Hi, I've got the next project for you. Porters in our hospitals spend whole shifts pushing linen and meal trolleys. I want a low mobile robot that drives under a castored trolley, picks it up, carries it to the ward, sets it down and leaves. We'd build about 150 a year. It's a premium product: uptime matters more than the last bit of cost.

The trolleys stay as they are: 1,314 x 876 mm over their bumpers, 360 mm under the floor and 634 mm clear between the castor mounts. Two strips under the floor, 576 mm apart at the top and 15 mm deep, slope outward at 45 degrees and centre the trolley on whatever lifts it. Once lifted, its castors should clear the ground by at least 60 mm. Loads are 500 kg daily and 700 kg now and then, trolley included. They're badly packed, so allow for a centre of gravity 350 mm off lengthways, 250 mm off sideways and 800 mm up. The robot should know which trolley it has. It must run both ways, turn on the spot, do at least 1.2 m/s on the level, work 10 hours on a charge and recharge itself. For the service lifts, keep it under 1.85 m long and 350 kg.

Floors are washed daily. They have 5 mm steps and slopes up to 5%, which run in at a radius of 15 m or more. Patients and children walk there, so it has to notice people and stop, and it must pass ISO 3691-4. I don't want an open gap under the raised part where fingers can go. If it dies under a trolley, a technician must be able to set the trolley down and push the robot out by hand.

The designer's answer:

**A body 600 wide and 350 high**

The trolley gives me 634 x 360 mm. I take 600 over the touch edges and 350 with the deck down, which leaves 17 mm a side and 10 mm above. The strips fix the deck's width at 575. A stroke of 100 uses 10 to reach the trolley and lifts its castors 90. The scanners must look out ahead of the load, so a nose sticks out 173 mm beyond the trolley's bumper at each end. That makes the robot 1,660 long.

**Wheels that all stay on the floor**

To turn on the spot I can put two driven wheels amidships, or one steered motor wheel at an end with two plain wheels amidships. A motor wheel with its brake and encoder is 237 mm long. Two of them take 474 of the 520 mm between the side plates, just where I want the battery and the lift motor. I choose one steered wheel, 510 ahead of the middle axle, and a pair of castors 505 behind it.

Three rows of wheels on a rigid frame lose grip in every hollow. A 15 m radius puts the middle axle 510 x 505 / 30,000 = 8.6 mm off the line between the ends, and a step adds 5. Springing the drive wheel doesn't work. I estimate that it carries 1.3 kN empty and 5.9 kN with 700 kg at its end. A spring that keeps half the empty grip over 14 mm has about 46 N/mm, and it would sink 100 mm under the full load.

So the drive wheel and the middle wheels share a rocker, pivoted 180 behind the drive wheel and 330 ahead of the axle. A central load puts 505/835 of its weight on the pivots and 330/510 of that on the drive wheel, so grip grows with load. Free swing of -2 to +3 degrees follows a hollow of 15 mm and a crest of 22, and polyurethane buffers end it. With the load in the front corner, one pivot pin takes about 8 kN at 18 mm from the bush's middle. That is 94 MPa in a 25 mm pin, but 8 x 64.5/46.5 = 11.1 kN on the outer bush, or 22 MPa. Sintered bronze usually takes 20 at rest, so these bushes must become solid bronze before release.

The single drive wheel gives no support sideways. I add a small castor on each side of it, 4 mm clear of the floor. Each yields 2 mm on a spring and is then solid. Both springs together push 440 N at most, so they can't lift the empty drive wheel off the floor.

**Driving and steering**

With 700 kg the robot weighs 998 kg. A 5% slope needs 490 N, and rolling at 1.5% needs 147 N. Together that is 64 N m at the 200 mm wheel. The 700 W motor behind its 22:1 gearbox gives 45 continuously and 120 at peak, so it climbs on overload, at twice the rated heat. How long are your ramps? Long ones need a bigger motor. At 3,000 rpm the wheel runs at 1.4 m/s.

Turning a loaded wheel at rest takes about 0.6 x 5.9 kN x 70 mm / 4 = 62 N m. The steering gives 80 rated and 160 peak, through a 50:1 gearmotor and a 24 to 96 tooth pair. A four-point slewing bearing, 90 x 200 x 25, carries the wheel. The motor's cables rise through its bore to a mast near the steering axis, then swing in a level loop with 375 mm free. The loop never bends tighter than 65 mm over the ±95 degrees.

**Lifting a badly packed load**

A scissor lift needs the middle of the robot. With the deck down, only 51 mm remain between the battery's top and the deck cover, and I see no scissor for 700 kg in that. Four Tr 22 x 5 screws at ±145 and ±320 leave the middle open. One chain ties them together.

The load can lie outside that rectangle. The worst screw then carries 6,867/4 x (1 + 250/145 + 350/320) = 6.6 kN, plus a little deck weight, and the opposite one is pulled up with 3 kN. Its housing therefore has to hold the bearings down too. Load and deck together are 7.4 kN against 9 kN rated. In the worst corner the other three screws push up with 7.4 + 3 = 10.4 kN, which is over the rating but within the 15 kN peak for one stroke. The 350 W motor runs the stroke in 8 s. At a lead angle of 4.7 degrees the screws hold the load if the chain breaks, provided the greased threads keep a friction above 0.08, which is to be tested on the move. Four 25 mm rods take the side loads.

The raised deck opens a 100 mm gap. Fixed skirts close the sides. Full-depth skirts at the ends would hit the steering, so each end has a short skirt and a hanging blade, which the frame pushes up as the deck comes down.

**Making 150 a year**

Press tools and castings don't pay at this volume. The frame, rocker and deck are laser-cut 304 sheet and sawn tube, TIG welded. Stainless suits wet floors, and its machined seats can stay bare. Welding pulls sheet out of true, so the seats for screws, bearing and guide rods are milled afterwards. Splash boxes round the load wheels and a hood by the castors keep spray off the electrics.

The noses have curves in two directions, and 300 a year justify one forming tool. They are 3 mm ABS, with a 6 mm doubler bonded under the roof and steel posts below it, because people will step there. Side panels, skirts and end frames are powder-coated mild steel.

**Power and safety**

Ten hours at a mean 200 W is 2.0 kWh. A 24 V, 120 Ah lithium iron phosphate battery holds 2.9 kWh and weighs 38 kg. Lead at 35 Wh/kg, half discharged, would weigh about 114 kg and bring the robot to 374 kg. Sprung shoes under the floor charge it at a dock and are dead until docked.

Two safety scanners in opposite corners, touch edges and two stop buttons feed a safety controller. A scanner stop at 0.8 m/s² from full speed takes 1.2 m, plus 0.14 m for each 0.1 s before the motor brakes. The fields must reach that far. Cameras look ahead of each nose, and an RFID reader under the deck identifies the trolley, which needs a tag.

**Building and servicing**

The castors and lift screws go into the welded frame first. The rocker is lowered in complete with its steered wheel, shimmed and pinned from outside. Then come the lift motor, chain, electrics, end frames, deck and covers. The battery lifts out through the deck frame once the cover is off.

**Against the brief**

- Trolley fit: met between the mounts, 17 mm a side and 10 above, if the trolley is parked with its castors in line. One turned inward would block the way. Can porters push trolleys straight for the last half metre, to line them up? It must also drive in within 10 mm of the middle, or the lowered deck meets the strips' slopes. Raised, the deck fits between them with 1 mm in all. Lifted castors hang free, and a swing of 15 to 20 degrees inward brings a brake pedal or wheel against the robot. Leaving must be tried that way, and guards added if one catches.
- Castor clearance: met, 90 mm level. I estimate a lean of 1.7 degrees with 700 kg aside, which leaves about 79.
- Off-centre load: on a level floor, met by estimate with 500 kg, which stays upright to about 280 mm aside even with the castors swung across. The 30 mm to spare allow 30/890 x 9.81 = 0.33 m/s² sideways, so it must slow down in bends under 6 m radius. **Missed with 700 kg** in a corner at the castor end, where the limit is about 235 mm against 250. **Missed on a 5% cross slope**, which takes 0.05 x (800 + 90) = 45 mm off each limit: too much for 500 kg in a turn on the spot, and for 700 kg anywhere. Load cells under the lift screws, reading pull as well as push, must find the centre of gravity as the trolley's castors leave the floor. The robot must then take the heavy end over its drive wheel, never spin on a slope and set down whatever could still tip: may it refuse those trolleys? Of this list's changes, the model that follows has only the plugged holes in the side panels, and all the others hold up its release.
- Speed: met, 1.4 m/s on the level.
- Both ways and turning on the spot: met, with one limit. With the load toward the castors, they swing round only while rolling, so the robot must creep first.
- Ten hours: to be tested, since the mean draw is an estimate. Self-charging: to be tested with the dock.
- Length and mass: met, 1,660 mm of 1,850 and 298 kg of 350.
- Steps and slopes: met for the rocker's travel, by only about 1 mm in a hollow. Motor heat on long ramps is to be tested, and so is wet grip, since 700 kg at the castor end needs a friction of 0.3 to climb and over 0.5 for a scanner stop downhill. Even with the heavy end over the drive wheel, a load midway along but 250 mm aside leans on a stabiliser, which by estimate takes half of the drive wheel's 3,990 N, and that stop needs about (798 + 490 - 147) / 2,000 = 0.57. The wet test must set a downhill speed low enough for gentler braking. Climbing then needs 637/2,000 = 0.32 at any speed, so if the tyre slips, its compound must change. A 10 mm sill under one stabiliser lifts the drive wheel, and the sharp foot of a 1:12 ramp lifts the load wheels.
- Daily washing: to be tested.
- ISO 3691-4: **missed beside the flanks**, and to be tested for the rest. A wedge up to 120 mm wide along the far end of each flank is unseen. Two more scanners, in the other corners, must cover it, with slits to look through like the first two and with the sounder and blue lamps moved out of their way. An emergency stop with the load at the drive end can nod the frame 3 degrees, which by estimate leaves the touch edge 2 mm off the floor with 700 kg. A 5 mm step uses that up, so stiffer rear buffers must hold the nod near the free 2 degrees, which leave 12.
- Finger gap: met under the deck, 3 mm along the sides and about 2 at the ends. **Missed over the noses**: the trolley itself still comes down to within about 12 mm of them. That can crush a hand, so a touch mat let into each nose's roof must stop the lift.
- Trolley identity: to be tested with tags. The trolleys are to stay as they are, so may I stick one under each?
- Dead robot: to be tried, and **missed after a stop in a turn**. A driver on the lift motor's shaft needs 4 turns a millimetre, so 360 turns to set the trolley down and up to 40 more to clear it. A side panel would have to be worked out past the trolley's castors, so a plugged 25 mm hole in it lets a long 8 mm driver through. The skirt comes down over the brake's lever, so a cordless driver turns the shaft against the brake's 2 N m. Over 400 turns that makes 5 kJ, which warms the 650 g brake by about 17 degrees. A backup battery opens the traction brake for pushing. Stopped in a turn, the drive wheel drags sideways with 0.6 x 1,300 = 780 N, so the steering needs a hand drive that is worked from the nose, as the trolley covers the rest.
- Uptime: not shown. The lives of lead nuts, chain and tyres must be worked out: how many trips a day?
- Cost: not costed.

design.py (build123d, millimetres) builds the pieces and their assembly, and ends with product, the parts list, where each made piece names the folder of its shop programs. Its other words: bodies: what moves as one, the first standing still; joins: how the copies of a body hold; joints: a tree, each at 0 in the pose drawn; stops: copies that meet at the end of a range; couples: gears, screws, belts and cables; followers: pushed along until they touch; rolls: how it runs on the floor; springs: their two ends; cables: drawn only; order: each copy with the way it comes from, and how far; show: about six seconds of the product at work; along: threaded on before the wire is fixed; carries: the load of its use; yearly: how many are made in a year; spec: the ratings, loads, sizes and flows of such a product; drives: what moves each axis; tools: tool points with their payload. Part 1 of 5:

FILE: design.py
"""Under-ride hospital carrier: steered motor wheel, two load wheels, a pair of castors and a deck on four lead screws.

x runs across the body, y along it, z up. The drive end is at -y; the other end repeats its covers, turned half round."""

import math
from functools import cache

from build123d import *


LENGTH, WIDTH, HEIGHT, STROKE = 1660, 600, 350, 100
DECK_LENGTH, DECK_WIDTH = 1120, 575
GROUND = 30  # clearance under the floor plate
EDGE_BREAK = 0.3  # on the cut edges of sheet that a hand meets; pieces up to 300 long are tumbled

# Wheels in a diamond; its rear point is a pair of castors, which share the load and resist roll
DRIVE_Y, DRIVE_D, DRIVE_W = -510, 200, 70
TRACK, LOAD_D, LOAD_W = 476, 160, 48
CASTOR_X, CASTOR_Y, CASTOR_D, CASTOR_TRAIL, CASTOR_HEIGHT = 200, 505, 80, 20, 140  # a small swing lets them stand far apart
CASTOR_WHEEL_X, CASTOR_W, CASTOR_PLATE, CASTOR_BOLTS = 23, 30, (85, 100), (30, 40)  # EN 12532 plate 100 x 85, holes 80 x 60
# A sprung stabiliser stands each side of the drive wheel, just clear of the floor, and catches a load that lies off centre.
# It yields softly over a step of 5 mm and is solid at 6, before the robot leans 2 degrees on it
STABILISER_X, STABILISER_D, STABILISER_TRAIL, STABILISER_HEIGHT, STABILISER_GAP, STABILISER_TRAVEL = 225, 50, 14, 70, 4, 2
STABILISER_WHEEL_X, STABILISER_W, STABILISER_STUD = 17, 24, 16
STEM_D, STEM_FLANGE, STEM_GUIDE, STEM_BLOCK, STEM_BUSH, STEM_SEAT = 20, (38, 8), 27, (45, 70, 70), (23, 20), 23
SPRING_WIRE, SPRING_D, SPRING_COILS, SPRING_FREE, SPRING_FITTED = 5, 38, 4, 49, 46  # 44 N/mm, 130 to 220 N: the two cannot lift the empty drive wheel
STEM_Z = STABILISER_GAP + STABILISER_HEIGHT
STEM_BLOCK_Z = STEM_Z + STEM_FLANGE[1] + SPRING_FITTED
STEM_SCREWS = [(y, z) for z in (28, 58) for y in (-21, 21)]

# Welded frame
FLOOR_T, SIDE_T, RIB_T, BRIDGE_T = 8, 5, 6, 5
FRAME_IN, FRAME_END, FLOOR_END, SIDE_TOP, REST_Y = 260, 565, 448, 299, 535
FRAME_OUT, FLOOR_TOP = FRAME_IN + SIDE_T, GROUND + FLOOR_T
RIB_Y, RIB_H, BRIDGE_W, BRIDGE_H = 262, 42, 120, 75
DRIVE_BAY, CASTOR_BAY, WHEEL_BAY, ARCH_R = 150, 78, (206, 86), 92
SCAN_LOW, SCAN_TOP, SCAN_END = 64, 102, 378  # the side plates are slit this far, so that each scanner sees along its flank
SPOT = 1  # depth of the seats that are milled after welding
BAY_Y, BAY_Z, BAY_SIZE = 228, 186, (224, 172)  # windows that the heat plate and the power panel close
HAND_HOLE, HAND_HOLE_BAY = (-340, -116, 198, 270), (-156, 172)  # the bay lets a driver reach the lift motor's shaft
# A box round each load wheel and a hood over the castors keep their spray off the electrics
SPLASH_T, WHEEL_BOX_X, WHEEL_BOX_TOP, AXLE_WINDOW = 2, 205.5, 180, (-24, 26, 43, 162)
HOOD_Y, HOOD_Z, HOOD_HALF, HOOD_LAP, HOOD_EARS = 375, 118, 206, 165, (252, 160)  # the ears stand before the guide rods and leave a cable way along each side plate

# Rocker
PIVOT_Y, PIVOT_Z, PIVOT_D = -330, 140, 25  # so far ahead of the centre of gravity, wherever the load lies, that the castors stay down in a controlled stop on a level floor
DIP, CREST = -2, 3  # degrees of free swing: the load wheels follow a hollow of 15 mm and a crest of 22; in a hard stop the rear buffers keep the bumper off the floor
BEAM_X, BEAM_T, HEAD_T, HEAD_HALF, HEAD_STOCK, HEAD_SEAT, HEAD_CLAMPS = 188, 12, 10, 125, 2, (-186, 116), [(150, -50), (150, 25), (150, 100)]
TUBE, TUBE_WALL, FRONT_TUBE, REAR_TUBE = 50, 3, (-235, 140), (-25, 155)
BEAM_HEEL, BEAM_BACK, BEAM_NOTCH = 59, 192, (40, 170)  # heights under the axle and over it; the notch lies before the lift motor's shaft
LOOP_AT, LOOP_TURN, LOOP_R, LOOP_APEX = (-100, -218), 45, 80, (68, -308)  # the motor cables' loop: its fixed end, how far that points aside, and its bends with the wheel straight
LOOP_BRACKET, LOOP_BRACKET_T, EDGE_TRIM = (26, -72), 3, (220, 12, 4)  # the bracket's width and place, and the trim on the edge that the loop crosses
BOSS_D, BOSS_SPIGOT, BOSS_LENGTH, BUSH_D, BUSH_LENGTH, BUSH_FLANGE, PIVOT_SHIM = 48, 38, 54.5, 30, 20, 2.5, 2.5
BUFFER_Y, BUFFER_D, BUFFER_H = (-425, -118), 40, 15
ROCKER_CABLE_Y = -290  # the steering's cables leave the rocker here
PIN_LENGTH, KEEPER_T, KEEPER_DEPTH, KEEPER_SCREWS = 90, 5, 5, (20, -21)
AXLE_D, AXLE_HEAD, AXLE_LENGTH, AXLE_THREAD = 25, (40, 5), 75, 11
OUTER_SPACER, INNER_SPACER, WHEEL_BEARING = 15, 9, (25, 33.6, 52, 15)  # 6205: bore, inner ring, outside, width
ODOMETER_AT, ODOMETER_FACE, ODOMETER_LENGTH = (14, 136), (TRACK - LOAD_W) / 2 - 6.5, 36

# Motor wheel and steering, along the wheel's axis from its middle
TRACTION_RATIO, LEG_FACE, LEG_T, LEG_R, LEG_BORE, LEG_PCD, HUB_PCD = 22, 42, 20, 68, 80, 114, 80
LEG_FOOT, FOOT_ROW, FOOT_SCREWS, LEG_SCREWS, LEG_DOWELS = (58, 20), 88, (-56, -30, 30, 56), (-56, 56), (-42, 42)
CABLE_WAY, GUARD, GUARD_T, GUARD_SCREWS, MAST = (32, 9, 96), 82, 3, (30, 33), (20, (-24, -7), 276.5)  # the mast: width, place, top
MAST_BACK, MAST_TURN = 10, 15  # its clip lies so far behind the steering axis and points so far aside, so that the loop has little length to take up
MOTOR_FACE = LEG_FACE + LEG_T
MODULE, GEAR_TEETH, PINION_TEETH, BACKLASH, STEER_RATIO, STEER_RANGE = 2.5, 96, 24, 0.15, 50, 95
GEAR_Z, GEAR_W, GEAR_BORE, GEAR_PAD, GEAR_SEAT = 213, 18, 70, 130, 10
PINION_X = -MODULE * (GEAR_TEETH + PINION_TEETH) / 2
PINION_Z, PINION_W, PINION_HUB, PINION_BORE, PINION_SET = GEAR_Z - 1, 20, (32, 34), 14, 27
SLEW_Z, SLEW, SLEW_SPIGOT, SLEW_PCD = GEAR_Z + GEAR_W + 1, (90, 140, 200, 25), 150, (114, 176)
HEAD_Z = SLEW_Z + SLEW[3]
HEAD_TOP = HEAD_Z + HEAD_T
STOP_RADIUS, STOP_AT, STOP_ANGLE, LIMIT_ANGLE = 108, -90, 108, 99  # the switches trip at about 96 degrees, the pins meet at 103
STOP_PIN, STOP_HOLE = 10, 9.98
MOUNT_Z, MOUNT_BASE, MOUNT_HALF, MOUNT_GAP, MOUNT_PCD, MOUNT_PILOT = 190, 14, (35, 60), 40, 52, 40
MOUNT_SCREWS, MOUNT_DOWELS = [(-20, -50), (-20, 50)], [(0, -50), (0, 50)]
MOUNT_PILLAR = 12  # the pillars end here, short of the gear

# Lift
SCREW_X, SCREW_Y, SCREW_D, LEAD, SCREW_TOP = 145, 320, 22, 5, 285  # ISO 2904 Tr 22 x 5: at 4.7 degrees it holds the load without chain or brake
SEAT_H, SEAT_SPIGOT, SCREW_BEARING = 15, 20, (15, 21.4, 35, 11)  # 7202
HOUSING_D, HOUSING_FLANGE, HOUSING_PCD, HOUSING_LIP = 50, (92, 9), 78, 5
SEAT_Z = FLOOR_TOP - SPOT
THRUST_Z = SEAT_Z + SEAT_H
THRUST_TOP = THRUST_Z + 2 * SCREW_BEARING[3]
SPROCKET_SPACER, SPROCKET_H, SPROCKET_TEETH, CHAIN_PITCH = 8, 22, 19, 9.525  # ISO 606 06B-1
SPROCKET_Z = THRUST_TOP + SPROCKET_SPACER
CHAIN_Z, CHAIN_W = SPROCKET_Z + 16, 13.5
CHAIN_GUIDE, CHAIN_GROOVE, CHAIN_GUIDE_Y, CHAIN_GUIDE_SCREWS = (16, 80), 10, 185, [(0, -25), (0, 25)]
SPROCKET_R = CHAIN_PITCH / 2 / math.sin(math.pi / SPROCKET_TEETH)
NUT_D, NUT_LENGTH, NUT_FLANGE, NUT_PCD = 36, 41, (58, 10), 47
CARRIER_D, CARRIER_LENGTH, CARRIER_BORE = 60, 174, 25
LIFT_Y, LIFT_Z, LIFT_RATIO, LIFT_PCD, LIFT_PILOT = -135, 124, 20, 66, 50
# The motor lies across the body. If it is dead, a driver on its free shaft end lets the deck down, through the side panel's plugged hole and against the brake: 4 turns a millimetre
LIFT_AXIS, LIFT_HEXAGON = 64, (8, 10)  # over the gearbox's face; across flats and length
LIFT_BRACKET_T, LIFT_BRACKET, LIFT_FEET = 4, (96, 138, 134), (120, 52)
GUIDE_X, GUIDE_Y, ROD_D, ROD_LENGTH, ROD_HOLE = 230, 400, 25, 246, 13  # the rods float on their screws, which are tightened with the deck down
GUIDE_BLOCK, GUIDE_BORE, GUIDE_BUSH, GUIDE_PLAY, GUIDE_SCREWS = (25, 70), 28, 20, 0.12, (24, 21)  # one short bush lets a rod lean a third of a degree
STOP_RING, COLLAR = (40, 6), (40, 8)

# Deck, raised
DECK_TOP = HEIGHT + STROKE
PAD_T, COVER_T, RAIL, RAIL_WALL, YOKE_T = 2, 3, 30, 4, 12
COVER_Z = DECK_TOP - PAD_T - COVER_T
RAIL_Z = COVER_Z - RAIL / 2
YOKE_TOP = COVER_Z - RAIL
YOKE_Z = YOKE_TOP - YOKE_T
SKIRT_X, SKIRT_T, SKIRT_H, END_SKIRT_T = 273.5, 1.5, 150, 3  # even when raised, the side skirts lap the side plates
DECK_END = DECK_LENGTH / 2 - END_SKIRT_T
RAIL_X = SKIRT_X - RAIL / 2
CROSS_RAILS = (372, DECK_END - RAIL / 2)  # battery and lift motor lift out between the yokes
DECK_SCREWS, END_SCREWS = (-450, -160, 160, 450), (-200, -70, 70, 200)
READER, READER_WINDOW, READER_SCREWS = (200, 170, 22), (170, 140), (92, 77)
# Each end of the deck has a short skirt that clears the steering. It is flush with the cover's edge, so that nothing shears, and a blade slides outside it on two spools
BLADE_T, BLADE_H, BLADE_TRAVEL, BLADE_LAP, BLADE_GAP = 2, 56, 42, 8, 1.8
SPOOL_X, SPOOL_D, SPOOL_NECK, SPOOL_H, SPOOL_RISE, SKIRT_LEG = 244, 16, 8, 7.6, 7.5, 24
BLADE_TOP = COVER_Z - 1 - BLADE_TRAVEL
REST_Z = BLADE_TOP + BLADE_TRAVEL - STROKE - BLADE_H  # here the side plates catch the blade as the deck comes down
NUT_Z = YOKE_Z + SPOT - CARRIER_LENGTH
ROD_Z = YOKE_Z + SPOT - ROD_LENGTH
GUIDE_Z = ROD_Z + STOP_RING[1]
GUIDE_H = YOKE_Z - STROKE - STOP_RING[1] - GUIDE_Z

# Nose
NOSE_REAR, NOSE_TOP, NOSE_LOW, NOSE_TIP, NOSE_HALF, NOSE_WALL = -566, 348, 197.5, -789, 280, 3
NOSE_LEAN, NOSE_VEE, NOSE_TAPER, NOSE_SLOPE = 11, 8, 4, 8  # degrees
NOSE_CORNER, NOSE_PEAK, NOSE_EDGE, TRIM_R = 75, 30, 12, 4
TAIL_Y, TAIL_KNEE = -472, 290
NOSE_SCREWS, NOSE_HOLE, NOSE_SLEEVE = [(-602, 295), (-576, 216)], 11, (9.6, 15, 1.5)  # the screws clamp sleeves, not the plastic
FASCIA_LOW, FASCIA_T, FASCIA_INSET, WING_TOP, WING_LOW, HATCH_HALF = SCAN_TOP, 2, 0.5, -592, -535, 112
FASCIA_TABS, HATCH_TAB, TAB_W, TAB_REACH, TAB_HOLE = (145, -652), 88, 34, 25, 16
SCANNER_OPENING, SOCKET_AT, LOCK_Z = (36, 110, 150), (-158, 126), 170
LAMP_X, LAMP_Y, LAMP_H, LAMP_DEPTH, LAMP_SCREWS = 176, -680, 15, 24, (62, (-68, -18))
CAMERA_Z, CAMERA, POCKET_Y, POCKET = 218, (90, 25, 25), -780, (104, 238)  # the pocket's width at its top, and that height
BUTTON_AT, WELL_D, WELL_RIM, WELL_DEPTH, WELL_HOLE, WELL_FLOOR = (166, -693), 93, 106, 16, 97, 4.5
MUSHROOM_D = 60  # a finger's width is free all round it, and its rim stands over the well's lip even when it is latched
SCANNER_AT, SCANNER_TURN, SCANNER_PCD, BLUE_AT, ANTENNA_AT = (-220, -699), -40, 48, (246, -668), (100, -724)

# End frame behind the nose
END_T, BULKHEAD_Y, BULKHEAD_HALF, BULKHEAD_KNEE, BULKHEAD_TAIL, BULKHEAD_LOW = 4, -704, 112, -570, -490, 42
END_BOLTS, TRAY_Z, SHELF_Z, SHELF_INSET = [(y, z) for y in (505, 540) for z in (120, 176)], 52, 190, 4.5
END_SHIM, BULKHEAD_FOOT, BULKHEAD_SLIT = 2, -540, 66
SHELF_TOP = SHELF_Z + END_T
FASCIA_TOP = SHELF_TOP - FASCIA_T
CHEEK, STRIKE, TAPPED_T, BOX_SCREWS = (-624, -567, 310), (70, 34), 6, [(-20, -728), (20, -728)]
DOUBLER_T, ROOF_BAR, ROOF_POST = 6, (-581, 296), (116, -750, 20)  # they carry a foot on the nose or on its stop button
JUNCTION_AT, JUNCTION, JUNCTION_SCREW, PENDANT_WAY = (-116, -719), (84, 34, 21), 36, (-86, 126)
CAMERA_FACE = POCKET_Y + NOSE_WALL + 0.5

# Bumper, sills and side panels
BUMPER_TOP, BUMPER_ARC, BUMPER_CORNER, BUMPER_TAPER, BUMPER_END, BUMPER_DEPTH, BUMPER_GRIP = 60, 750, 90, 2, -470, 23, 8
SILL, SILL_WALL, SILL_SCREWS = 30, 2, (-435, -130, 130, 435)
SLOT_COVER_X, SLOT_COVER_T, SLOT_COVER_END = 273, 2, 305
PANEL_T, PANEL_LOW, PANEL_TOP, PANEL_GAP, PANEL_SLOT = 2, SCAN_TOP, 320, 2, 3  # the slot between its lip and the skirt takes no finger
PANEL_POSTS, POST_LENGTH = [(-400, 120), (400, 120), (-455, 184), (455, 184), (-70, 184), (70, 184)], 20
PANEL_X = FRAME_OUT + POST_LENGTH
DRIVER_AT, DRIVER_HOLE = (LIFT_Y, LIFT_Z + LIFT_AXIS), 25  # before the lift motor's shaft; both panels are alike, so the other hole stays plugged

# Battery and control gear
BATTERY, BATTERY_Y, BATTERY_TRAY_T, TIE_RODS, TIE_BAR = (320, 208, 254), 142, 2, (22, 274), (40, 6)
BATTERY_Z = FLOOR_TOP + BATTERY_TRAY_T
BATTERY_TOP, PLUG_AT = BATTERY_Z + BATTERY[2], (75, 186)
GEAR_PANEL, GEAR_PANEL_T, GEAR_PANEL_SCREWS = (256, 200), 4, (120, 93)
TRAY, TRAY_T, TRAY_POST, TRAY_SCREWS, DIN_RAIL_Z = (504, 110), 4, 75, (244, 35), 195
TRAY_TOP = CASTOR_HEIGHT + BRIDGE_T + TRAY_POST + TRAY_T
COLLECTOR_Y, COLLECTOR_SCREW, COLLECTOR_H, STRAP_AT = -35, 98, 18, (0, 335)
SHOE_X, SHOE, SHOE_Z, SHOE_TRAVEL = 66, (30, 70, 24), 20, 8  # the shoes run between the wheels' tracks; the dock's contacts stand 24 high
BUNDLE_D, LEAD_D, CLIP_T, CLIP_REACH = 18, 8, 1.5, 6
LEAD_CLIPS, TRAY_CLIPS = [(172, 36), (190, 107)], [(185, -42), (185, 42)]  # where the cables lie
LIFT_SWITCH_Z = (ROD_Z - STROKE - 2, ROD_Z - 2)  # they sense a stop collar across 3 mm just before each end; the motor's encoder counts the rest
CABLE_RAIL, CABLE_RAIL_Z, SADDLE, SADDLE_Y = (30, 3), 283, (32, 26, 1.5), (-355, -270, -100, 30, 270)
# At the drive end a shield on each side carries the cables in three clips past the rocker and the end skirt's leg, and under the blade
SHIELD_T, SHIELD_SPAN, SHIELD_LOW, SHIELD_POST = 3, (-598, -462), 247, 32
SHIELD_X = FRAME_IN - SHIELD_POST - SHIELD_T
SHIELD_CLIPS, SHIELD_POSTS = [(-492, 288), (-548, 271), (-588, 271)], [(-472, 258), (-526, 258)]
BOARD, BOARD_T, BOARD_HOLES, BOARD_AT, BOARD_STANDOFF = (110, 76), 1.6, (50, 33), (48, 40), 12
# Units on the panels: size, places on their panel, half the pitch of their two screws
UNITS = {
    "Traction controller": ((210, 72, 52), [(0, -44)], 85),
    "Axis controller": ((100, 72, 38), [(-55, 42), (55, 42)], 35),
    "Contactor": ((62, 58, 56), [(-72, -48), (0, -48), (72, -48)], 22),
    "Main fuse": ((84, 30, 32), [(-62, 40)], 28),
    "Logic fuse": ((56, 22, 24), [(-62, 71)], 18),
    "Computer": ((170, 94, 52), [(-130, 0)], 65),
    "Radio": ((74, 94, 30), [(2, 0)], 24),
    "Release battery": ((104, 94, 60), [(106, 0)], 40),
    "DIN rail": ((230, 35, 7.5), [(0, 0)], 106),
}
# Units on that rail: modules of 22.5, height, depth, place
RAIL_UNITS = {"Safety controller": (6, 100, 114, -35), "Precharge module": (1, 100, 114, 45), "Logic converter": (2, 125, 114, 82)}

# The trolley that it carries
CABINET, CABINET_LOW, CABINET_TOP, CABINET_WALL = (828, 1266), 462, 1850, 2
RIM_REACH, LOW_RIM, TOP_RIM, RIM_RETURN = 24, (468, 502), (1820, 1860), 174
BLOCK_X, BLOCK_Y, BLOCK, BLOCK_LOW = 360, 503, (86, 164), 335
TROLLEY_WHEEL, TROLLEY_WHEEL_Z, TROLLEY_TRAIL = (200, 50), 190, 44
DOOR, DOOR_Z, HANDLE_Z, HANDLE_X = (600, 1255), 1140, 1340, (-122, 116, 354)
STUDS = [(-117, 1178), (352, 1178), (352, 863)]
RIVETS = [(-292, 1566), (-117, 1083), (352, 1083), (352, 767)]
HOOKS = [(178, 1757), (156, 1450)]
SEAM_RIVETS, CORNER_CAP, BLOCK_BOLTS = [(102 * k - 294, 1796) for k in range(7)], (60, 1790), (30, 44)

PITCH = {3: 0.5, 4: 0.7, 5: 0.8, 6: 1, 8: 1.25, 10: 1.5, 12: 1.75}
CLEAR = {3: 3.4, 4: 4.5, 5: 5.5, 6: 6.6, 8: 9, 10: 11, 12: 13.5}
WELD_NUT = {8: (14, 6.5, 10.5)}  # DIN 929: across flats, height, hole in the sheet
X, Y, Z = Vector(1, 0, 0), Vector(0, 1, 0), Vector(0, 0, 1)


# ---------------------------------------------------------------- patterns and features

def sin(a):
    return math.sin(math.radians(a))


def cos(a):
    return math.cos(math.radians(a))


def tan(a):
    return math.tan(math.radians(a))


def polar(r, a, at=(0, 0)):
    return at[0] + r * cos(a), at[1] + r * sin(a)


def circle_of(count, pcd, start=0, at=(0, 0)):
    return [polar(pcd / 2, start + 360 * k / count, at) for k in range(count)]


def corners(x, y, at=(0, 0)):
    return [(at[0] + i * x, at[1] + j * y) for j in (-1, 1) for i in (-1, 1)]


def both_sides(half):
    """A closed outline from its right half."""
    return [*half, *((-x, y) for x, y in reversed(half) if x)]


def level(z):
    return Plane.XY.offset(z)


def under(z):
    """Looks up at a face from below; its y runs the other way."""
    return Plane((0, 0, z), x_dir=X, z_dir=-Z)


def upright(origin, normal):
    """A wall: x level, y up."""
    return Plane(origin, x_dir=Z.cross(Vector(normal)), z_dir=normal)


def outline(points, radius=0, plane=Plane.XY):
    """A polygon with rounded corners: one radius, or one for each corner."""
    radii = radius if isinstance(radius, (list, tuple)) else [radius] * len(points)
    with BuildSketch(plane, mode=Mode.PRIVATE) as s:
        with BuildLine():
            Polyline(*points, close=True)
        make_face()
        for p, r in zip(points, radii):
            if r:
                fillet(s.vertices().sort_by_distance((*p, 0))[0], r)
    return s.sketch


def plate(points, thickness, radius=0, plane=Plane.XY, mode=Mode.ADD):
    extrude(outline(points, radius, plane), thickness, dir=plane.z_dir, mode=mode)


def bent(points, thickness, radius, width, plane=Plane.XY):
    """Folded sheet along a line of points, with the metal on its left; radius is the inside one."""
    radii = radius if isinstance(radius, (list, tuple)) else [radius] * (len(points) - 2)
    ways = [(Vector(*b) - Vector(*a)).normalized() for a, b in zip(points, points[1:])]
    pairs = list(zip([ways[0], *ways], [*ways, ways[-1]]))
    left = [Vector(*p) + Z.cross(a + b) * (thickness / (1 + a.dot(b))) for p, (a, b) in zip(points, pairs)]
    turns = [a.cross(b).Z > 0 for a, b in pairs[1:-1]]
    near = [0, *(r + thickness * t for r, t in zip(radii, turns)), 0]
    far = [0, *(r + thickness * (not t) for r, t in zip(radii, turns)), 0]
    plate([*points, *((p.X, p.Y) for p in reversed(left))], width, near + far[::-1], plane)


def block(length, width, z0, z1, at=(0, 0), radius=0, plane=Plane.XY, mode=Mode.ADD):
    with BuildSketch(plane.offset(z0), mode=Mode.PRIVATE) as s:
        with Locations(*(at if isinstance(at, list) else [at])):
            RectangleRounded(length, width, radius) if radius else Rectangle(length, width)
    extrude(s.sketch, z1 - z0, dir=plane.z_dir, mode=mode)


def slot(length, width, z0, z1, at=(0, 0), turn=0, plane=Plane.XY, mode=Mode.ADD):
    with BuildSketch(plane.offset(z0), mode=Mode.PRIVATE) as s:
        with Locations(*(at if isinstance(at, list) else [at])):
            SlotOverall(length, width, rotation=turn)
    extrude(s.sketch, z1 - z0, dir=plane.z_dir, mode=mode)


def disc(d, z0, z1, at=(0, 0), plane=Plane.XY, mode=Mode.ADD):
    with BuildSketch(plane.offset(z0), mode=Mode.PRIVATE) as s:
        with Locations(*(at if isinstance(at, list) else [at])):
            Circle(d / 2)
    extrude(s.sketch, z1 - z0, dir=plane.z_dir, mode=mode)


def prism(across, sides, z0, z1, mode=Mode.ADD):
    with BuildSketch(level(z0), mode=Mode.PRIVATE) as s:
        RegularPolygon(across / 2, sides, major_radius=False)
    extrude(s.sketch, z1 - z0, mode=mode)


def turned(profile, radius=0):
    """Revolves (diameter, z) about the z axis."""
    revolve(outline([(d / 2, z) for d, z in profile], radius, Plane.XZ), Axis.Z)


def sleeve(bore, d, length, c=0.5, z=0):
    """The profile of a ring with broken edges."""
    return [(bore + 2 * c, z), (d - 2 * c, z), (d, z + c), (d, z + length - c), (d - 2 * c, z + length),
            (bore + 2 * c, z + length), (bore, z + length - c), (bore, z + c)]


def holes(plane, points, d, depth):
    disc(d, -depth, 0, list(points), plane, Mode.SUBTRACT)


def tapped(plane, points, d, depth):
    """Blind threads, with the tap drill's run-out beneath."""
    holes(plane, points, d, depth)
    holes(plane, points, tap_drill(d), depth + 2.5 * PITCH[d])


def tap_drill(d, pitch=None):
    return round(d - (pitch or PITCH[d]) + 0.01, 1)


def countersunk(plane, points, d, depth):
    with Locations(*(plane * Pos(*p) for p in points)):
        CounterSinkHole(CLEAR[d] / 2, 1.12 * d, depth, 90)


def toothed(teeth, width):
    """Involute spur teeth of 20 degrees, the first on +x."""
    pitch_r = MODULE * teeth / 2
    base, tip, root = pitch_r * cos(20), pitch_r + MODULE, pitch_r - 1.25 * MODULE
    involute = lambda r: math.degrees(math.tan(a := math.acos(min(base / r, 1))) - a)
    half = lambda r: 90 / teeth - math.degrees(BACKLASH / 2 / pitch_r) + involute(pitch_r) - involute(r)
    start = max(base, root)
    radii = [start + (tip - start) * f for f in (0, 0.15, 0.4, 0.7, 1)]
    edges = []
    for a in (360 * k / teeth for k in range(teeth)):
        for side in (-1, 1):
            edges.append(Edge.make_spline([Vector(polar(r, a + side * half(r))) for r in radii]))
            if start > root:
                edges.append(Edge.make_line(polar(root, a + side * half(root)), polar(start, a + side * half(root))))
        edges.append(Edge.make_three_point_arc(*(polar(tip, a + f * half(tip)) for f in (-1, 0, 1))))
        edges.append(Edge.make_three_point_arc(*(polar(root, b) for b in (a + half(root), a + 180 / teeth, a + 360 / teeth - half(root)))))
    extrude(Face(Wire(edges)), width, dir=Z)


# ---------------------------------------------------------------- frame

SCREW_SPOTS = corners(SCREW_X, SCREW_Y)
GUIDE_SPOTS = corners(GUIDE_X, GUIDE_Y)
HOUSING_HOLES = circle_of(4, HOUSING_PCD, 45)
BUFFER_SPOTS = [(i * (BEAM_X + BEAM_T / 2), y) for y in BUFFER_Y for i in (-1, 1)]
CHAIN_GUIDE_SPOTS = corners(SCREW_X + SPROCKET_R, CHAIN_GUIDE_Y)
CASTOR_HOLES = [hole for i in (-1, 1) for hole in corners(*CASTOR_BOLTS, (i * CASTOR_X, 0))]
LIFT_FOOT_HOLES = corners(*LIFT_FEET, (0, LIFT_Y))
COLLECTOR_HOLES = [(i * COLLECTOR_SCREW, COLLECTOR_Y) for i in (-1, 1)]
GUIDE_HOLES = corners(GUIDE_SCREWS[0], GUIDE_H / 2 - GUIDE_SCREWS[1], (0, GUIDE_H / 2))
KEEPER_HOLES = [(i * KEEPER_SCREWS[0], KEEPER_SCREWS[1]) for i in (-1, 1)]
SWITCH_HOLES = [(-14, 0), (14, 0)]
SILL_Z = GROUND + 18


def clip_offset(d):
    """From a cable clip's screw to the middle of its loop."""
    return d / 2 + CLIP_T + CLIP_REACH


LEAD_CLIP_HOLES = [(i * (x + clip_offset(LEAD_D)), y) for i in (-1, 1) for x, y in LEAD_CLIPS]
TRAY_CLIP_HOLES = [(x + clip_offset(BUNDLE_D), y) for x, y in TRAY_CLIPS]
SHIELD_CLIP_HOLES = [(y, z - clip_offset(BUNDLE_D)) for y, z in SHIELD_CLIPS]


@cache
def make_floor_plate():
    with BuildPart() as p:
        top = level(FLOOR_T)
        block(2 * FRAME_OUT, 2 * FLOOR_END, 0, FLOOR_T)
        holes(top, [(0, DRIVE_Y)], 2 * DRIVE_BAY, FLOOR_T)
        holes(top, [(i * CASTOR_X, CASTOR_Y) for i in (-1, 1)], 2 * CASTOR_BAY, FLOOR_T)
        block(200, 2 * WHEEL_BAY[1], 0, FLOOR_T, [(i * (WHEEL_BAY[0] + 100), 0) for i in (-1, 1)], 10, mode=Mode.SUBTRACT)
        block(SHOE[0] + 4, SHOE[1] + 4, 0, FLOOR_T, [(i * SHOE_X, COLLECTOR_Y) for i in (-1, 1)], 3, mode=Mode.SUBTRACT)
        holes(top, SCREW_SPOTS, HOUSING_FLANGE[0] + 2, SPOT)
        holes(top, SCREW_SPOTS, SEAT_SPIGOT, FLOOR_T)
        holes(top, [(x + u, y + v) for x, y in SCREW_SPOTS for u, v in HOUSING_HOLES] + COLLECTOR_HOLES, 6, FLOOR_T)
        holes(top, [*LIFT_FOOT_HOLES, *BUFFER_SPOTS, *((0, y) for y in TIE_RODS)], 8, FLOOR_T)
        holes(top, [(x + u, y + v) for x, y in CHAIN_GUIDE_SPOTS for u, v in CHAIN_GUIDE_SCREWS] + LEAD_CLIP_HOLES, 4, FLOOR_T)
        holes(top, [STRAP_AT], CLEAR[6], FLOOR_T)
    return p.part


@cache
def make_side_plate():
    """Drawn flat: x is the robot's y, and y its height."""
    with BuildPart() as p:
        half = [(FLOOR_END, FLOOR_TOP), (FLOOR_END, SCAN_LOW), (SCAN_END, SCAN_LOW), (SCAN_END, SCAN_TOP), (FRAME_END, SCAN_TOP), (FRAME_END, REST_Z), (REST_Y, REST_Z), (REST_Y - 15, SIDE_TOP)]
        radii = [0, 3, 12, 12, 3, 0, 10, 10]
        plate(both_sides(half), SIDE_T, radii + radii[::-1])
        slot(4 * ARCH_R, 2 * ARCH_R, 0, SIDE_T, (0, WHEEL_BOX_TOP - 2 * ARCH_R), 90, mode=Mode.SUBTRACT)
        block(*BAY_SIZE, 0, SIDE_T, (BAY_Y, BAY_Z), 6, mode=Mode.SUBTRACT)
        (front, back, low, top), (bay, bottom) = HAND_HOLE, HAND_HOLE_BAY
        plate([(front, low), (bay, low), (bay, bottom), (back, bottom), (back, top), (front, top)], SIDE_T, [20, 6, 16, 16, 20, 20], mode=Mode.SUBTRACT)
        face = level(SIDE_T)
        holes(face, [(PIVOT_Y, PIVOT_Z)], PIVOT_D, SIDE_T)
        holes(face, [(i * GUIDE_Y + u, GUIDE_Z + v) for i in (-1, 1) for u, v in GUIDE_HOLES], CLEAR[8], SIDE_T)
        holes(face, [(i * y, z) for i in (-1, 1) for y, z in END_BOLTS], WELD_NUT[8][2], SIDE_T)
        holes(face, [*((PIVOT_Y + u, PIVOT_Z + v) for u, v in KEEPER_HOLES), *((y, SILL_Z) for y in SILL_SCREWS)], 5, SIDE_T)
        holes(face, [*PANEL_POSTS, *corners(*GEAR_PANEL_SCREWS, (BAY_Y, BAY_Z))], 5, SIDE_T)
        holes(face, [(GUIDE_Y + u, z) for z in LIFT_SWITCH_Z for u, _ in SWITCH_HOLES], 3, SIDE_T)
        holes(face, SHIELD_POSTS, CLEAR[5], SIDE_T)
    return p.part


@cache
def make_floor_rib():
    with BuildPart() as p:
        plate(both_sides([(FRAME_IN - 10, 0), (FRAME_IN, 10), (FRAME_IN, RIB_H)]), RIB_T)
    return p.part


@cache
def make_castor_bridge():
    with BuildPart() as p:
        w = BRIDGE_W / 2
        bent([(-w, BRIDGE_H), (-w, 0), (w, 0), (w, BRIDGE_H)], BRIDGE_T, BRIDGE_T, 2 * FRAME_IN, Plane.YZ.offset(-FRAME_IN))
        holes(level(BRIDGE_T), CASTOR_HOLES, WELD_NUT[8][2], BRIDGE_T)
        holes(level(BRIDGE_T), corners(*TRAY_SCREWS), 5, BRIDGE_T)
        holes(upright((0, -w, DIN_RAIL_Z - CASTOR_HEIGHT), -Y), unit_holes("DIN rail"), 4, BRIDGE_T)
    return p.part


@cache
def make_wheel_arch():
    """Closes the side plate's arch from inside, over and round a load wheel."""
    height = WHEEL_BOX_TOP - FLOOR_TOP
    with BuildPart() as p:
        bent([(-ARCH_R, 0), (-ARCH_R, height), (ARCH_R, height), (ARCH_R, 0)], SPLASH_T, SPLASH_T, FRAME_IN - WHEEL_BOX_X, Plane.YZ)
    return p.part


@cache
def make_wheel_wall():
    """Stands between wheel and rocker beam, which covers the window for axle and sensor. Drawn flat: x is the robot's y, and y its height."""
    half, (front, back, low, top) = ARCH_R + SPLASH_T, AXLE_WINDOW
    with BuildPart() as p:
        plate(both_sides([(half, FLOOR_TOP), (half, WHEEL_BOX_TOP + SPLASH_T)]), SPLASH_T, [0, 2 * SPLASH_T, 2 * SPLASH_T, 0])
        block(back - front, top - low, 0, SPLASH_T, ((front + back) / 2, (low + top) / 2), 12, mode=Mode.SUBTRACT)
    return p.part


@cache
def make_castor_hood():
    """Runs from the floor plate to the castor bridge, under the units on the rail. It shares the robot's origin."""
    t, back, (x, top) = SPLASH_T, CASTOR_Y - BRIDGE_W / 2, HOOD_EARS
    ear = [(HOOD_HALF, FLOOR_TOP), (x, FLOOR_TOP), (x, top), (HOOD_HALF + 1.5 * t, top), (HOOD_HALF + 1.5 * t, HOOD_Z - 4 * t), (HOOD_HALF, HOOD_Z - 4 * t)]
    with BuildPart() as p:
        bent([(HOOD_Y, FLOOR_TOP), (HOOD_Y, HOOD_Z), (back, HOOD_Z), (back, HOOD_LAP)], t, t, 2 * HOOD_HALF, Plane.YZ.offset(-HOOD_HALF))
        for i in (-1, 1):
            plate([(i * u, z) for u, z in ear], t, [0, 0, 6, 6, 1, 0], Plane.XZ.offset(-HOOD_Y))
    return p.part


@cache
def make_battery_tray():
    t, lip = BATTERY_TRAY_T, 32
    x, y = BATTERY[0] / 2 + 2 * t, BATTERY[1] / 2 + 2 * t
    with BuildPart() as p:
        bent([(-x, lip), (-x, 0), (x, 0), (x, lip)], t, t, 2 * y - 8 * t, Plane.XZ.offset(4 * t - y))
        bent([(-y, lip), (-y, 0), (y, 0), (y, lip)], t, t, 2 * x - 8 * t, Plane.YZ.offset(4 * t - x))
    return p.part


@cache
def make_tie_bar():
    span = TIE_RODS[1] - TIE_RODS[0]
    with BuildPart() as p:
        block(TIE_BAR[0], span + 20, 0, TIE_BAR[1], radius=8)
        holes(level(TIE_BAR[1]), [(0, -span / 2), (0, span / 2)], CLEAR[8], TIE_BAR[1])
    return p.part


def unit_holes(*names):
    return [(x + i * UNITS[n][2], y) for n in names for x, y in UNITS[n][1] for i in (-1, 1)]


def gear_panel(*names):
    block(*GEAR_PANEL, -GEAR_PANEL_T, 0, radius=6)
    holes(Plane.XY, corners(*GEAR_PANEL_SCREWS), CLEAR[5], GEAR_PANEL_T)
    holes(Plane.XY, unit_holes(*names), CLEAR[4], GEAR_PANEL_T)


@cache
def make_heat_plate():
    with BuildPart() as p:
        gear_panel("Traction controller", "Axis controller")
    return p.part


@cache
def make_power_panel():
    with BuildPart() as p:
        gear_panel("Contactor", "Main fuse", "Logic fuse")
        holes(Plane.XY, corners(*BOARD_HOLES, BOARD_AT), 4.2, GEAR_PANEL_T)
    return p.part


@cache
def make_electronics_tray():
    """Stands on four posts in the castor bridge."""
    with BuildPart() as p:
        block(*TRAY, -TRAY_T, 0, radius=6)
        holes(Plane.XY, unit_holes("Computer", "Radio", "Release battery"), CLEAR[4], TRAY_T)
        holes(Plane.XY, corners(*TRAY_SCREWS), CLEAR[5], TRAY_T)
        holes(Plane.XY, TRAY_CLIP_HOLES, 4, TRAY_T)
    return p.part


CABLE_RAIL_REACH = GUIDE_Y - GUIDE_SCREWS[0]


@cache
def make_cable_rail():
    """Spans two guide blocks and carries the cables that run the body's length."""
    height, t = CABLE_RAIL
    with BuildPart() as p:
        block(2 * CABLE_RAIL_REACH + 18, height, 0, t, radius=4)
        slot(9, CLEAR[5], 0, t, [(i * CABLE_RAIL_REACH, 0) for i in (-1, 1)], mode=Mode.SUBTRACT)
    return p.part


@cache
def make_cable_shield():
    """Drawn flat: x is the robot's y, and y its height."""
    (front, back), high, low = SHIELD_SPAN, SHIELD_CLIPS[0][1] + 8, REST_Z - 5
    with BuildPart() as p:
        plate([(front, SHIELD_LOW), (back, SHIELD_LOW), (back, high), (20 - REST_Y, high), (-REST_Y, low), (front, low)], SHIELD_T, 6)
        holes(level(SHIELD_T), SHIELD_CLIP_HOLES, 4, SHIELD_T)
        holes(level(SHIELD_T), SHIELD_POSTS, 5, SHIELD_T)
    return p.part


@cache
def make_lamp_board():
    with BuildPart() as p:
        block(*BOARD, 0, BOARD_T)
        holes(level(BOARD_T), corners(*BOARD_HOLES), 3.2, BOARD_T)
    return p.part


# ---------------------------------------------------------------- rocker and load wheels

BOSS_END = BEAM_T + BOSS_LENGTH
BOSS_PROFILE = [(BUSH_D + 1, 0), (BOSS_SPIGOT - 1.3, 0), (BOSS_SPIGOT - 0.3, 0.5), (BOSS_SPIGOT - 0.3, BEAM_T), (BOSS_D, BEAM_T), (BOSS_D, BOSS_END - 1),
                (BOSS_D - 2, BOSS_END), (BUSH_D + 1, BOSS_END), (BUSH_D, BOSS_END - 0.5), (BUSH_D, 0.5)]
PIN_PROFILE = [(0, 0), (PIVOT_D - 2.04, 0), (PIVOT_D - 0.04, 1), (PIVOT_D - 0.04, PIN_LENGTH - 1), (PIVOT_D - 2.04, PIN_LENGTH), (0, PIN_LENGTH)]
KEEPER_SLOT = FRAME_OUT - BEAM_X  # from the pin's inner end
AXLE_PROFILE = [(0, -AXLE_HEAD[1]), (AXLE_HEAD[0] - 2, -AXLE_HEAD[1]), (AXLE_HEAD[0], 1 - AXLE_HEAD[1]), (AXLE_HEAD[0], 0), (AXLE_D - 0.02, 0),
                (AXLE_D - 0.02, AXLE_LENGTH - 1), (AXLE_D - 2.02, AXLE_LENGTH), (0, AXLE_LENGTH)]
OUTER_SPACER_PROFILE = sleeve(AXLE_D + 0.2, 33, OUTER_SPACER)
INNER_SPACER_PROFILE = sleeve(AXLE_D + 0.2, 33, INNER_SPACER)
ENCODER_HOLES = [(0, -22), (0, 22)]
STOP_PIN_SPOT = polar(STOP_RADIUS, STOP_AT)
STOP_SPOTS = [polar(STOP_RADIUS, STOP_AT + i * STOP_ANGLE) for i in (-1, 1)]
LIMIT_SPOTS = [polar(STOP_RADIUS, STOP_AT + i * LIMIT_ANGLE) for i in (-1, 1)]
STEM_BACK = STABILISER_X - BEAM_X - BEAM_T  # from the stem to the beam
STEM_SHOULDER, STEM_TOP = STEM_FLANGE[1] + SPRING_FITTED - STABILISER_TRAVEL, STEM_BLOCK_Z + STEM_BLOCK[2] - STEM_Z  # from the stem's foot; the shoulder is its stop
STEM_NECK, STEM_LENGTH, STEM_FLATS, STEM_WASHER = STEM_TOP - 5, STEM_TOP + 24, 34, (13, 30, 6)
STEM_PROFILE = [(0, 0), (STEM_FLANGE[0] - 1, 0), (STEM_FLANGE[0], 0.5), STEM_FLANGE, (STEM_GUIDE, STEM_FLANGE[1]), (STEM_GUIDE, STEM_SHOULDER), (STEM_D - 0.03, STEM_SHOULDER),
                (STEM_D - 0.03, STEM_NECK - 1), (STEM_D - 2.03, STEM_NECK), (12, STEM_NECK), (12, STEM_LENGTH - 1), (10, STEM_LENGTH), (0, STEM_LENGTH)]


def on_buffer(y, swing):
    """A point of the beam's lower edge, which lies flat on a buffer at the end of this swing."""
    return y, PIVOT_Z + (FLOOR_TOP + BUFFER_H - PIVOT_Z) / cos(swing) - (y - PIVOT_Y) * tan(swing)


@cache
def make_rocker_beam():
    """Drawn flat: x is the robot's y, and y its height."""
    front, back = BUFFER_Y
    top, chin, (width, low) = HEAD_Z - HEAD_STOCK, STEM_BLOCK_Z + 14, BEAM_NOTCH
    notch = [(LIFT_Y + width / 2 + 15, BEAM_BACK), (LIFT_Y + width / 2, low), (LIFT_Y - width / 2, low), (LIFT_Y - width / 2 - 15, BEAM_BACK)]
    with BuildPart() as p:
        plate([(DRIVE_Y - 70, top), (DRIVE_Y - 70, top - 30), (DRIVE_Y - 36, chin), (front - 60, chin), on_buffer(front - 20, CREST), on_buffer(front + 20, CREST), (front + 60, 102),
               (back - 65, 102), on_buffer(back - 20, DIP), on_buffer(back + 35, DIP), (-45, BEAM_HEEL), (34, BEAM_HEEL), (34, 165), (10, BEAM_BACK), *notch,
               (FRONT_TUBE[0] + 15, BEAM_BACK), (DRIVE_Y + HEAD_HALF + 15, top)], BEAM_T,
              [0, 10, 10, 30, 6, 6, 30, 30, 6, 30, 30, 22, 20, 20, 10, 20, 20, 10, 60, 10])
        face = level(BEAM_T)
        holes(face, [(PIVOT_Y, PIVOT_Z)], BOSS_SPIGOT, BEAM_T)
        holes(face, [(0, LOAD_D / 2)], AXLE_D, BEAM_T)
        holes(face, [ODOMETER_AT], 12, BEAM_T)
        holes(face, [(DRIVE_Y + y, STEM_BLOCK_Z + z) for y, z in STEM_SCREWS], 8, BEAM_T)
        holes(face, [(front, 180)], 70, BEAM_T)
    return p.part


def box_tube(side, wall, length):
    """Square tube along y."""
    block(side, side, -length / 2, length / 2, radius=wall + 1, plane=Plane.XZ)
    block(side - 2 * wall, side - 2 * wall, -length / 2, length / 2, radius=1, plane=Plane.XZ, mode=Mode.SUBTRACT)


@cache
def make_rocker_tube():
    with BuildPart() as p:
        box_tube(TUBE, TUBE_WALL, 2 * BEAM_X)
        holes(level(TUBE_WALL - TUBE / 2), [(0, 0)], 3.5, TUBE_WALL)  # vent
    return p.part


LOOP_CLIP = polar(-clip_offset(BUNDLE_D), LOOP_TURN, LOOP_AT)


@cache
def make_loop_bracket():
    """Stands on the front tube and holds the motor cables as high as the mast does, so that their loop lies level. It shares the robot's origin."""
    t, (width, x), top = LOOP_BRACKET_T, LOOP_BRACKET, MAST[2]
    with BuildPart() as p:
        bent([(x, FRONT_TUBE[1] + TUBE / 2), (x, top), (LOOP_CLIP[0] - 10, top)], t, t, width, Plane.XZ.offset(-LOOP_CLIP[1] - width / 2))
        holes(level(top), [LOOP_CLIP], 4, t)
    return p.part


@cache
def make_head_plate():
    x = BEAM_X + BEAM_T
    with BuildPart() as p:
        plate(both_sides([(60, -HEAD_HALF - 4), (x, -72), (x, HEAD_HALF)]), HEAD_T + HEAD_STOCK, [20, 3, 3, 3, 3, 20], level(-HEAD_STOCK))
        block(HEAD_SEAT[1] - HEAD_SEAT[0], 3 * HEAD_HALF, -HEAD_STOCK, 0, (sum(HEAD_SEAT) / 2, 0), mode=Mode.SUBTRACT)  # one flat seat for bearing and steering mount
        top = level(HEAD_T)
        holes(top, [(0, 0)], SLEW_SPIGOT, HEAD_T)
        holes(top, circle_of(6, SLEW_PCD[1]), CLEAR[10], HEAD_T)
        holes(top, [(PINION_X, 0)], 26, HEAD_T)
        holes(top, [(PINION_X + u, v) for u, v in ENCODER_HOLES], 4, HEAD_T)
        countersunk(top, [(PINION_X + u, v) for u, v in MOUNT_SCREWS], 8, HEAD_T)
        holes(top, [(PINION_X + u, v) for u, v in MOUNT_DOWELS], 6, HEAD_T)
        holes(top, LIMIT_SPOTS, 8, HEAD_T)
        holes(top, STOP_SPOTS, STOP_HOLE, HEAD_T)
        holes(top, HEAD_CLAMPS, CLEAR[10], HEAD_T + HEAD_STOCK)  # the rocker is clamped and hoisted here
    return p.part


def revolved(profile, radius=0):
    with BuildPart() as p:
        turned(profile, radius)
    return p.part


@cache
def make_pivot_boss():
    return revolved(BOSS_PROFILE)


@cache
def make_pivot_pin():
    with BuildPart() as p:
        turned(PIN_PROFILE)
        block(2 * PIVOT_D, PIVOT_D, KEEPER_SLOT, KEEPER_SLOT + KEEPER_T + 0.2, (0, KEEPER_DEPTH - PIVOT_D), mode=Mode.SUBTRACT)
    return p.part


@cache
def make_keeper_plate():
    edge, height = KEEPER_DEPTH - PIVOT_D / 2 - 0.2, 26
    with BuildPart() as p:
        block(64, height, 0, KEEPER_T, (0, edge - height / 2), 3)
        holes(level(KEEPER_T), KEEPER_HOLES, CLEAR[5], KEEPER_T)
    return p.part


@cache
def make_wheel_axle():
    with BuildPart() as p:
        turned(AXLE_PROFILE)
        block(AXLE_HEAD[0], 10, -AXLE_HEAD[1], 0, [(0, -23), (0, 23)], mode=Mode.SUBTRACT)  # flats for a 36 spanner
    return p.part


@cache
def make_outer_spacer():
    return revolved(OUTER_SPACER_PROFILE)


@cache
def make_inner_spacer():
    return revolved(INNER_SPACER_PROFILE)

@cache
def make_stabiliser_block():
    depth, width, height = STEM_BLOCK
    with BuildPart() as p:
        block(depth, width, 0, height, (depth / 2 - STEM_BACK, 0))
        holes(level(height), [(0, 0)], STEM_BUSH[0], height)
        chamfer(p.edges().filter_by(GeomType.CIRCLE), 0.5)
        holes(Plane.YZ.offset(depth - STEM_BACK), STEM_SCREWS, CLEAR[8], depth)
        holes(Plane.YZ.offset(depth - STEM_BACK), STEM_SCREWS, 14, depth - STEM_SEAT)
    return p.part


@cache
def make_stabiliser_stem():
    """The nut on its top end sets the castor's gap to the floor."""
    with BuildPart() as p:
        turned(STEM_PROFILE)
        tapped(under(0), [(0, 0)], 12, STABILISER_STUD + 4)
        block(STEM_FLANGE[0], 10, 0, STEM_FLANGE[1], [(0, i * (STEM_FLATS / 2 + 5)) for i in (-1, 1)], mode=Mode.SUBTRACT)
    return p.part


@cache
def make_stabiliser_spring():
    with BuildPart() as p:
        disc(SPRING_D, 0, SPRING_FITTED)
        holes(level(SPRING_FITTED), [(0, 0)], SPRING_D - 2 * SPRING_WIRE, SPRING_FITTED)
    return p.part


# ---------------------------------------------------------------- steered unit

GEAR_TIP, PINION_TIP, GEAR_FACE = MODULE * (GEAR_TEETH + 2), MODULE * (PINION_TEETH + 2), SLEW_Z - GEAR_Z
GEAR_PROFILE = [(GEAR_BORE + 4, 0), (GEAR_TIP, 0), (GEAR_TIP, GEAR_W), (GEAR_PAD, GEAR_W), (GEAR_PAD, GEAR_FACE), (SLEW[0] - 0.04, GEAR_FACE),
                (SLEW[0] - 0.04, GEAR_FACE + 3.5), (SLEW[0] - 1.04, GEAR_FACE + 4), (GEAR_BORE + 4, GEAR_FACE + 4), (GEAR_BORE, GEAR_FACE + 2), (GEAR_BORE, 2)]
PINION_PROFILE = [(PINION_BORE + 1, 0), (PINION_TIP, 0), (PINION_TIP, PINION_W), (PINION_HUB[0], PINION_W), (PINION_HUB[0], PINION_HUB[1] - 1),
                  (PINION_HUB[0] - 2, PINION_HUB[1]), (PINION_BORE + 1, PINION_HUB[1]), (PINION_BORE, PINION_HUB[1] - 0.5), (PINION_BORE, 0.5)]
LEG_TOP, LEG_MIDDLE, MOUNT_H = GEAR_Z - DRIVE_D / 2, LEG_FACE + LEG_T / 2, HEAD_Z - MOUNT_Z
KEY, KEY_PROUD = 5, 2  # DIN 6885 A 5 x 5
INNER_RING_HOLES = circle_of(6, SLEW_PCD[0], 30)
FOOT_FILLET, FOOT_NOTCH, NOTCH_R = 3, 32, 8


def keyway(d, z0, z1):
    block(d / 2 + KEY_PROUD + 0.3, KEY, z0, z1, ((d / 2 + KEY_PROUD + 0.3) / 2, 0), mode=Mode.SUBTRACT)


def key_seat(d, z, length):
    slot(length, KEY, d / 2 + KEY_PROUD - KEY, d, (0, z), 90, Plane.YZ, Mode.SUBTRACT)


@cache
def make_steering_gear():
    with BuildPart() as p:
        toothed(GEAR_TEETH, GEAR_W)
        holes(level(GEAR_W), [(0, 0)], GEAR_PAD, GEAR_W)
        turned([(min(d, GEAR_PAD + 10), z) for d, z in GEAR_PROFILE])
        top = level(GEAR_FACE)
        holes(top, INNER_RING_HOLES + [(FOOT_ROW, y) for y in FOOT_SCREWS], 8, GEAR_FACE)
        holes(top, [(LEG_MIDDLE, y) for y in LEG_SCREWS], CLEAR[8], GEAR_FACE)
        holes(top, [(LEG_MIDDLE, y) for y in LEG_SCREWS], 14, GEAR_FACE - GEAR_SEAT)
        holes(top, [(LEG_MIDDLE, y) for y in LEG_DOWELS], 6, GEAR_FACE)
        holes(top, [STOP_PIN_SPOT], STOP_HOLE, GEAR_FACE)
        block(CABLE_WAY[2], CABLE_WAY[0], 0, CABLE_WAY[1], (CABLE_WAY[2] / 2, 0), NOTCH_R, mode=Mode.SUBTRACT)  # the motor's cables lie here, over leg and guard
        tapped(under(0), corners(*GUARD_SCREWS), 4, 9)
    return p.part


@cache
def make_steering_pinion():
    with BuildPart() as p:
        toothed(PINION_TEETH, PINION_W)
        holes(level(PINION_W), [(0, 0)], PINION_HUB[0], PINION_W)
        turned([(min(d, PINION_HUB[0] + 10), z) for d, z in PINION_PROFILE])
        keyway(PINION_BORE, 0, PINION_HUB[1])
        holes(Plane.YZ.offset(PINION_HUB[0] / 2), [(0, PINION_SET)], 4, PINION_HUB[0] / 2)
    return p.part


@cache
def make_drive_leg():
    """Its origin lies on the wheel's axis. A wide foot bears on the gear, with a row of screws at each edge."""
    reach, t = LEG_FOOT
    with BuildPart() as p:
        plate([(0, 0), (LEG_TOP, 0), (LEG_TOP, reach), (LEG_TOP - t, reach), (LEG_TOP - t, LEG_T), (0, LEG_T)], 2 * LEG_R, [0, 0, 0, 0, FOOT_FILLET, 0], Plane.YZ.offset(-LEG_R))
        disc(2 * LEG_R, 0, LEG_T)
        holes(level(LEG_T), [(0, 0)], LEG_BORE, LEG_T)
        chamfer(p.edges().filter_by(GeomType.CIRCLE).filter_by(lambda e: abs(e.radius - LEG_BORE / 2) < 0.01), 0.5)
        holes(level(LEG_T), circle_of(6, LEG_PCD), CLEAR[6], LEG_T)
        top = Plane((0, LEG_TOP, LEG_T / 2), x_dir=X, z_dir=Y)
        tapped(top, [(x, 0) for x in LEG_SCREWS], 8, 18)
        holes(top, [(x, 0) for x in LEG_DOWELS], 6, 12)
        holes(top, [(x, LEG_MIDDLE - FOOT_ROW) for x in FOOT_SCREWS], CLEAR[8], t)
        block(CABLE_WAY[0], reach, -t - 1, 0, (0, LEG_T / 2 - FOOT_NOTCH - reach / 2), NOTCH_R, top, Mode.SUBTRACT)  # the motor's cables rise here
    return p.part


MAST_LOOP = polar(-MAST_BACK, 90 + MAST_TURN)
MAST_CLIP = polar(clip_offset(BUNDLE_D), MAST_TURN, MAST_LOOP)


@cache
def make_cable_guard():
    """Closes the gear's bore over the tyre; its mast rises through the bearing and holds the cables over the axis, so that they bend and don't twist."""
    t, (width, (x, y), top) = GUARD_T, MAST
    top -= GEAR_Z
    with BuildPart() as p:
        block(GUARD, GUARD, -t, 0, radius=4)
        block(GUARD, width + 2 * t, -t, 0, (x + 2 * t - GUARD / 2, y), mode=Mode.SUBTRACT)
        bent([(MAST_CLIP[0] + 8, top), (x - t, top), (x - t, -t), (0, -t)], t, t, width, Plane.XZ.offset(-y - width / 2))
        holes(Plane.XY, corners(*GUARD_SCREWS), CLEAR[4], t)
        holes(level(top), [MAST_CLIP], 4, t)
    return p.part


@cache
def make_steering_mount():
    x, y = MOUNT_HALF
    with BuildPart() as p:
        block(2 * x, 2 * y, 0, MOUNT_BASE)
        block(x + MOUNT_PILLAR, y - MOUNT_GAP, MOUNT_BASE, MOUNT_H, [((MOUNT_PILLAR - x) / 2, i * (y + MOUNT_GAP) / 2) for i in (-1, 1)])
        holes(level(MOUNT_BASE), [(0, 0)], MOUNT_PILOT, MOUNT_BASE)
        holes(level(MOUNT_BASE), circle_of(4, MOUNT_PCD, 45), CLEAR[5], MOUNT_BASE)
        tapped(level(MOUNT_H), MOUNT_SCREWS, 8, 18)
        holes(level(MOUNT_H), MOUNT_DOWELS, 6, 12)
    return p.part


# ---------------------------------------------------------------- lift and deck

HOUSING_H, RACE_D = THRUST_TOP + HOUSING_LIP - SEAT_Z, SCREW_BEARING[2]
RACE_TOP = HOUSING_H - HOUSING_LIP + 0.2  # the load keeps the bearings on their seat, so the lip stands just clear
HOUSING_PROFILE = [(RACE_D + 1.4, 0), (HOUSING_FLANGE[0] - 1, 0), (HOUSING_FLANGE[0], 0.5), (HOUSING_FLANGE[0], HOUSING_FLANGE[1] - 0.5), (HOUSING_FLANGE[0] - 1, HOUSING_FLANGE[1]),
                   (HOUSING_D, HOUSING_FLANGE[1]), (HOUSING_D, HOUSING_H - 1), (HOUSING_D - 2, HOUSING_H), (28, HOUSING_H), (28, RACE_TOP), (RACE_D, RACE_TOP), (RACE_D, 0.7)]
SEAT_PROFILE = [(0, -5), (SEAT_SPIGOT - 1.1, -5), (SEAT_SPIGOT - 0.1, -4.5), (SEAT_SPIGOT - 0.1, 0), (RACE_D - 0.06, 0), (RACE_D - 0.06, SEAT_H - 0.5),
                (RACE_D - 1.06, SEAT_H), (28, SEAT_H), (28, 2), (0, 2)]
SPROCKET_SPACER_PROFILE = sleeve(SCREW_BEARING[0] + 0.2, 21, SPROCKET_SPACER, 0.3)
CARRIER_PROFILE = [(NUT_D + 1.4, 0), (CARRIER_D - 2, 0), (CARRIER_D, 1), (CARRIER_D, CARRIER_LENGTH - 1), (CARRIER_D - 2, CARRIER_LENGTH), (CARRIER_BORE, CARRIER_LENGTH),
                   (CARRIER_BORE, NUT_LENGTH + 3), (NUT_D, NUT_LENGTH + 3), (NUT_D, 0.7)]
ROD_PROFILE = [(0, 0), (ROD_D - 2, 0), (ROD_D, 1), (ROD_D, ROD_LENGTH - 1), (ROD_D - 2, ROD_LENGTH), (0, ROD_LENGTH)]
ROD_THREAD, NUT_HOLES = 22, circle_of(4, NUT_PCD, 45)
COLLAR_PROFILE = [(22.4, 0), (COLLAR[0] - 1, 0), (COLLAR[0], 0.5), (COLLAR[0], COLLAR[1] - 0.5), (COLLAR[0] - 1, COLLAR[1]), (CLEAR[10], COLLAR[1]), (CLEAR[10], 5.7)]


@cache
def make_screw_housing():
    with BuildPart() as p:
        turned(HOUSING_PROFILE)
        holes(level(HOUSING_FLANGE[1]), HOUSING_HOLES, CLEAR[6], HOUSING_FLANGE[1])
    return p.part


@cache
def make_bearing_seat():
    return revolved(SEAT_PROFILE)


@cache
def make_sprocket_spacer():
    return revolved(SPROCKET_SPACER_PROFILE)


@cache
def make_nut_carrier():
    with BuildPart() as p:
        turned(CARRIER_PROFILE)
        tapped(level(CARRIER_LENGTH), NUT_HOLES, 6, 17)
        tapped(under(0), NUT_HOLES, 6, 17)
    return p.part


@cache
def make_guide_rod():
    with BuildPart() as p:
        turned(ROD_PROFILE)
        tapped(level(ROD_LENGTH), [(0, 0)], 10, ROD_THREAD)
        tapped(under(0), [(0, 0)], 10, ROD_THREAD)
    return p.part


@cache
def make_stop_collar():
    return revolved(COLLAR_PROFILE)
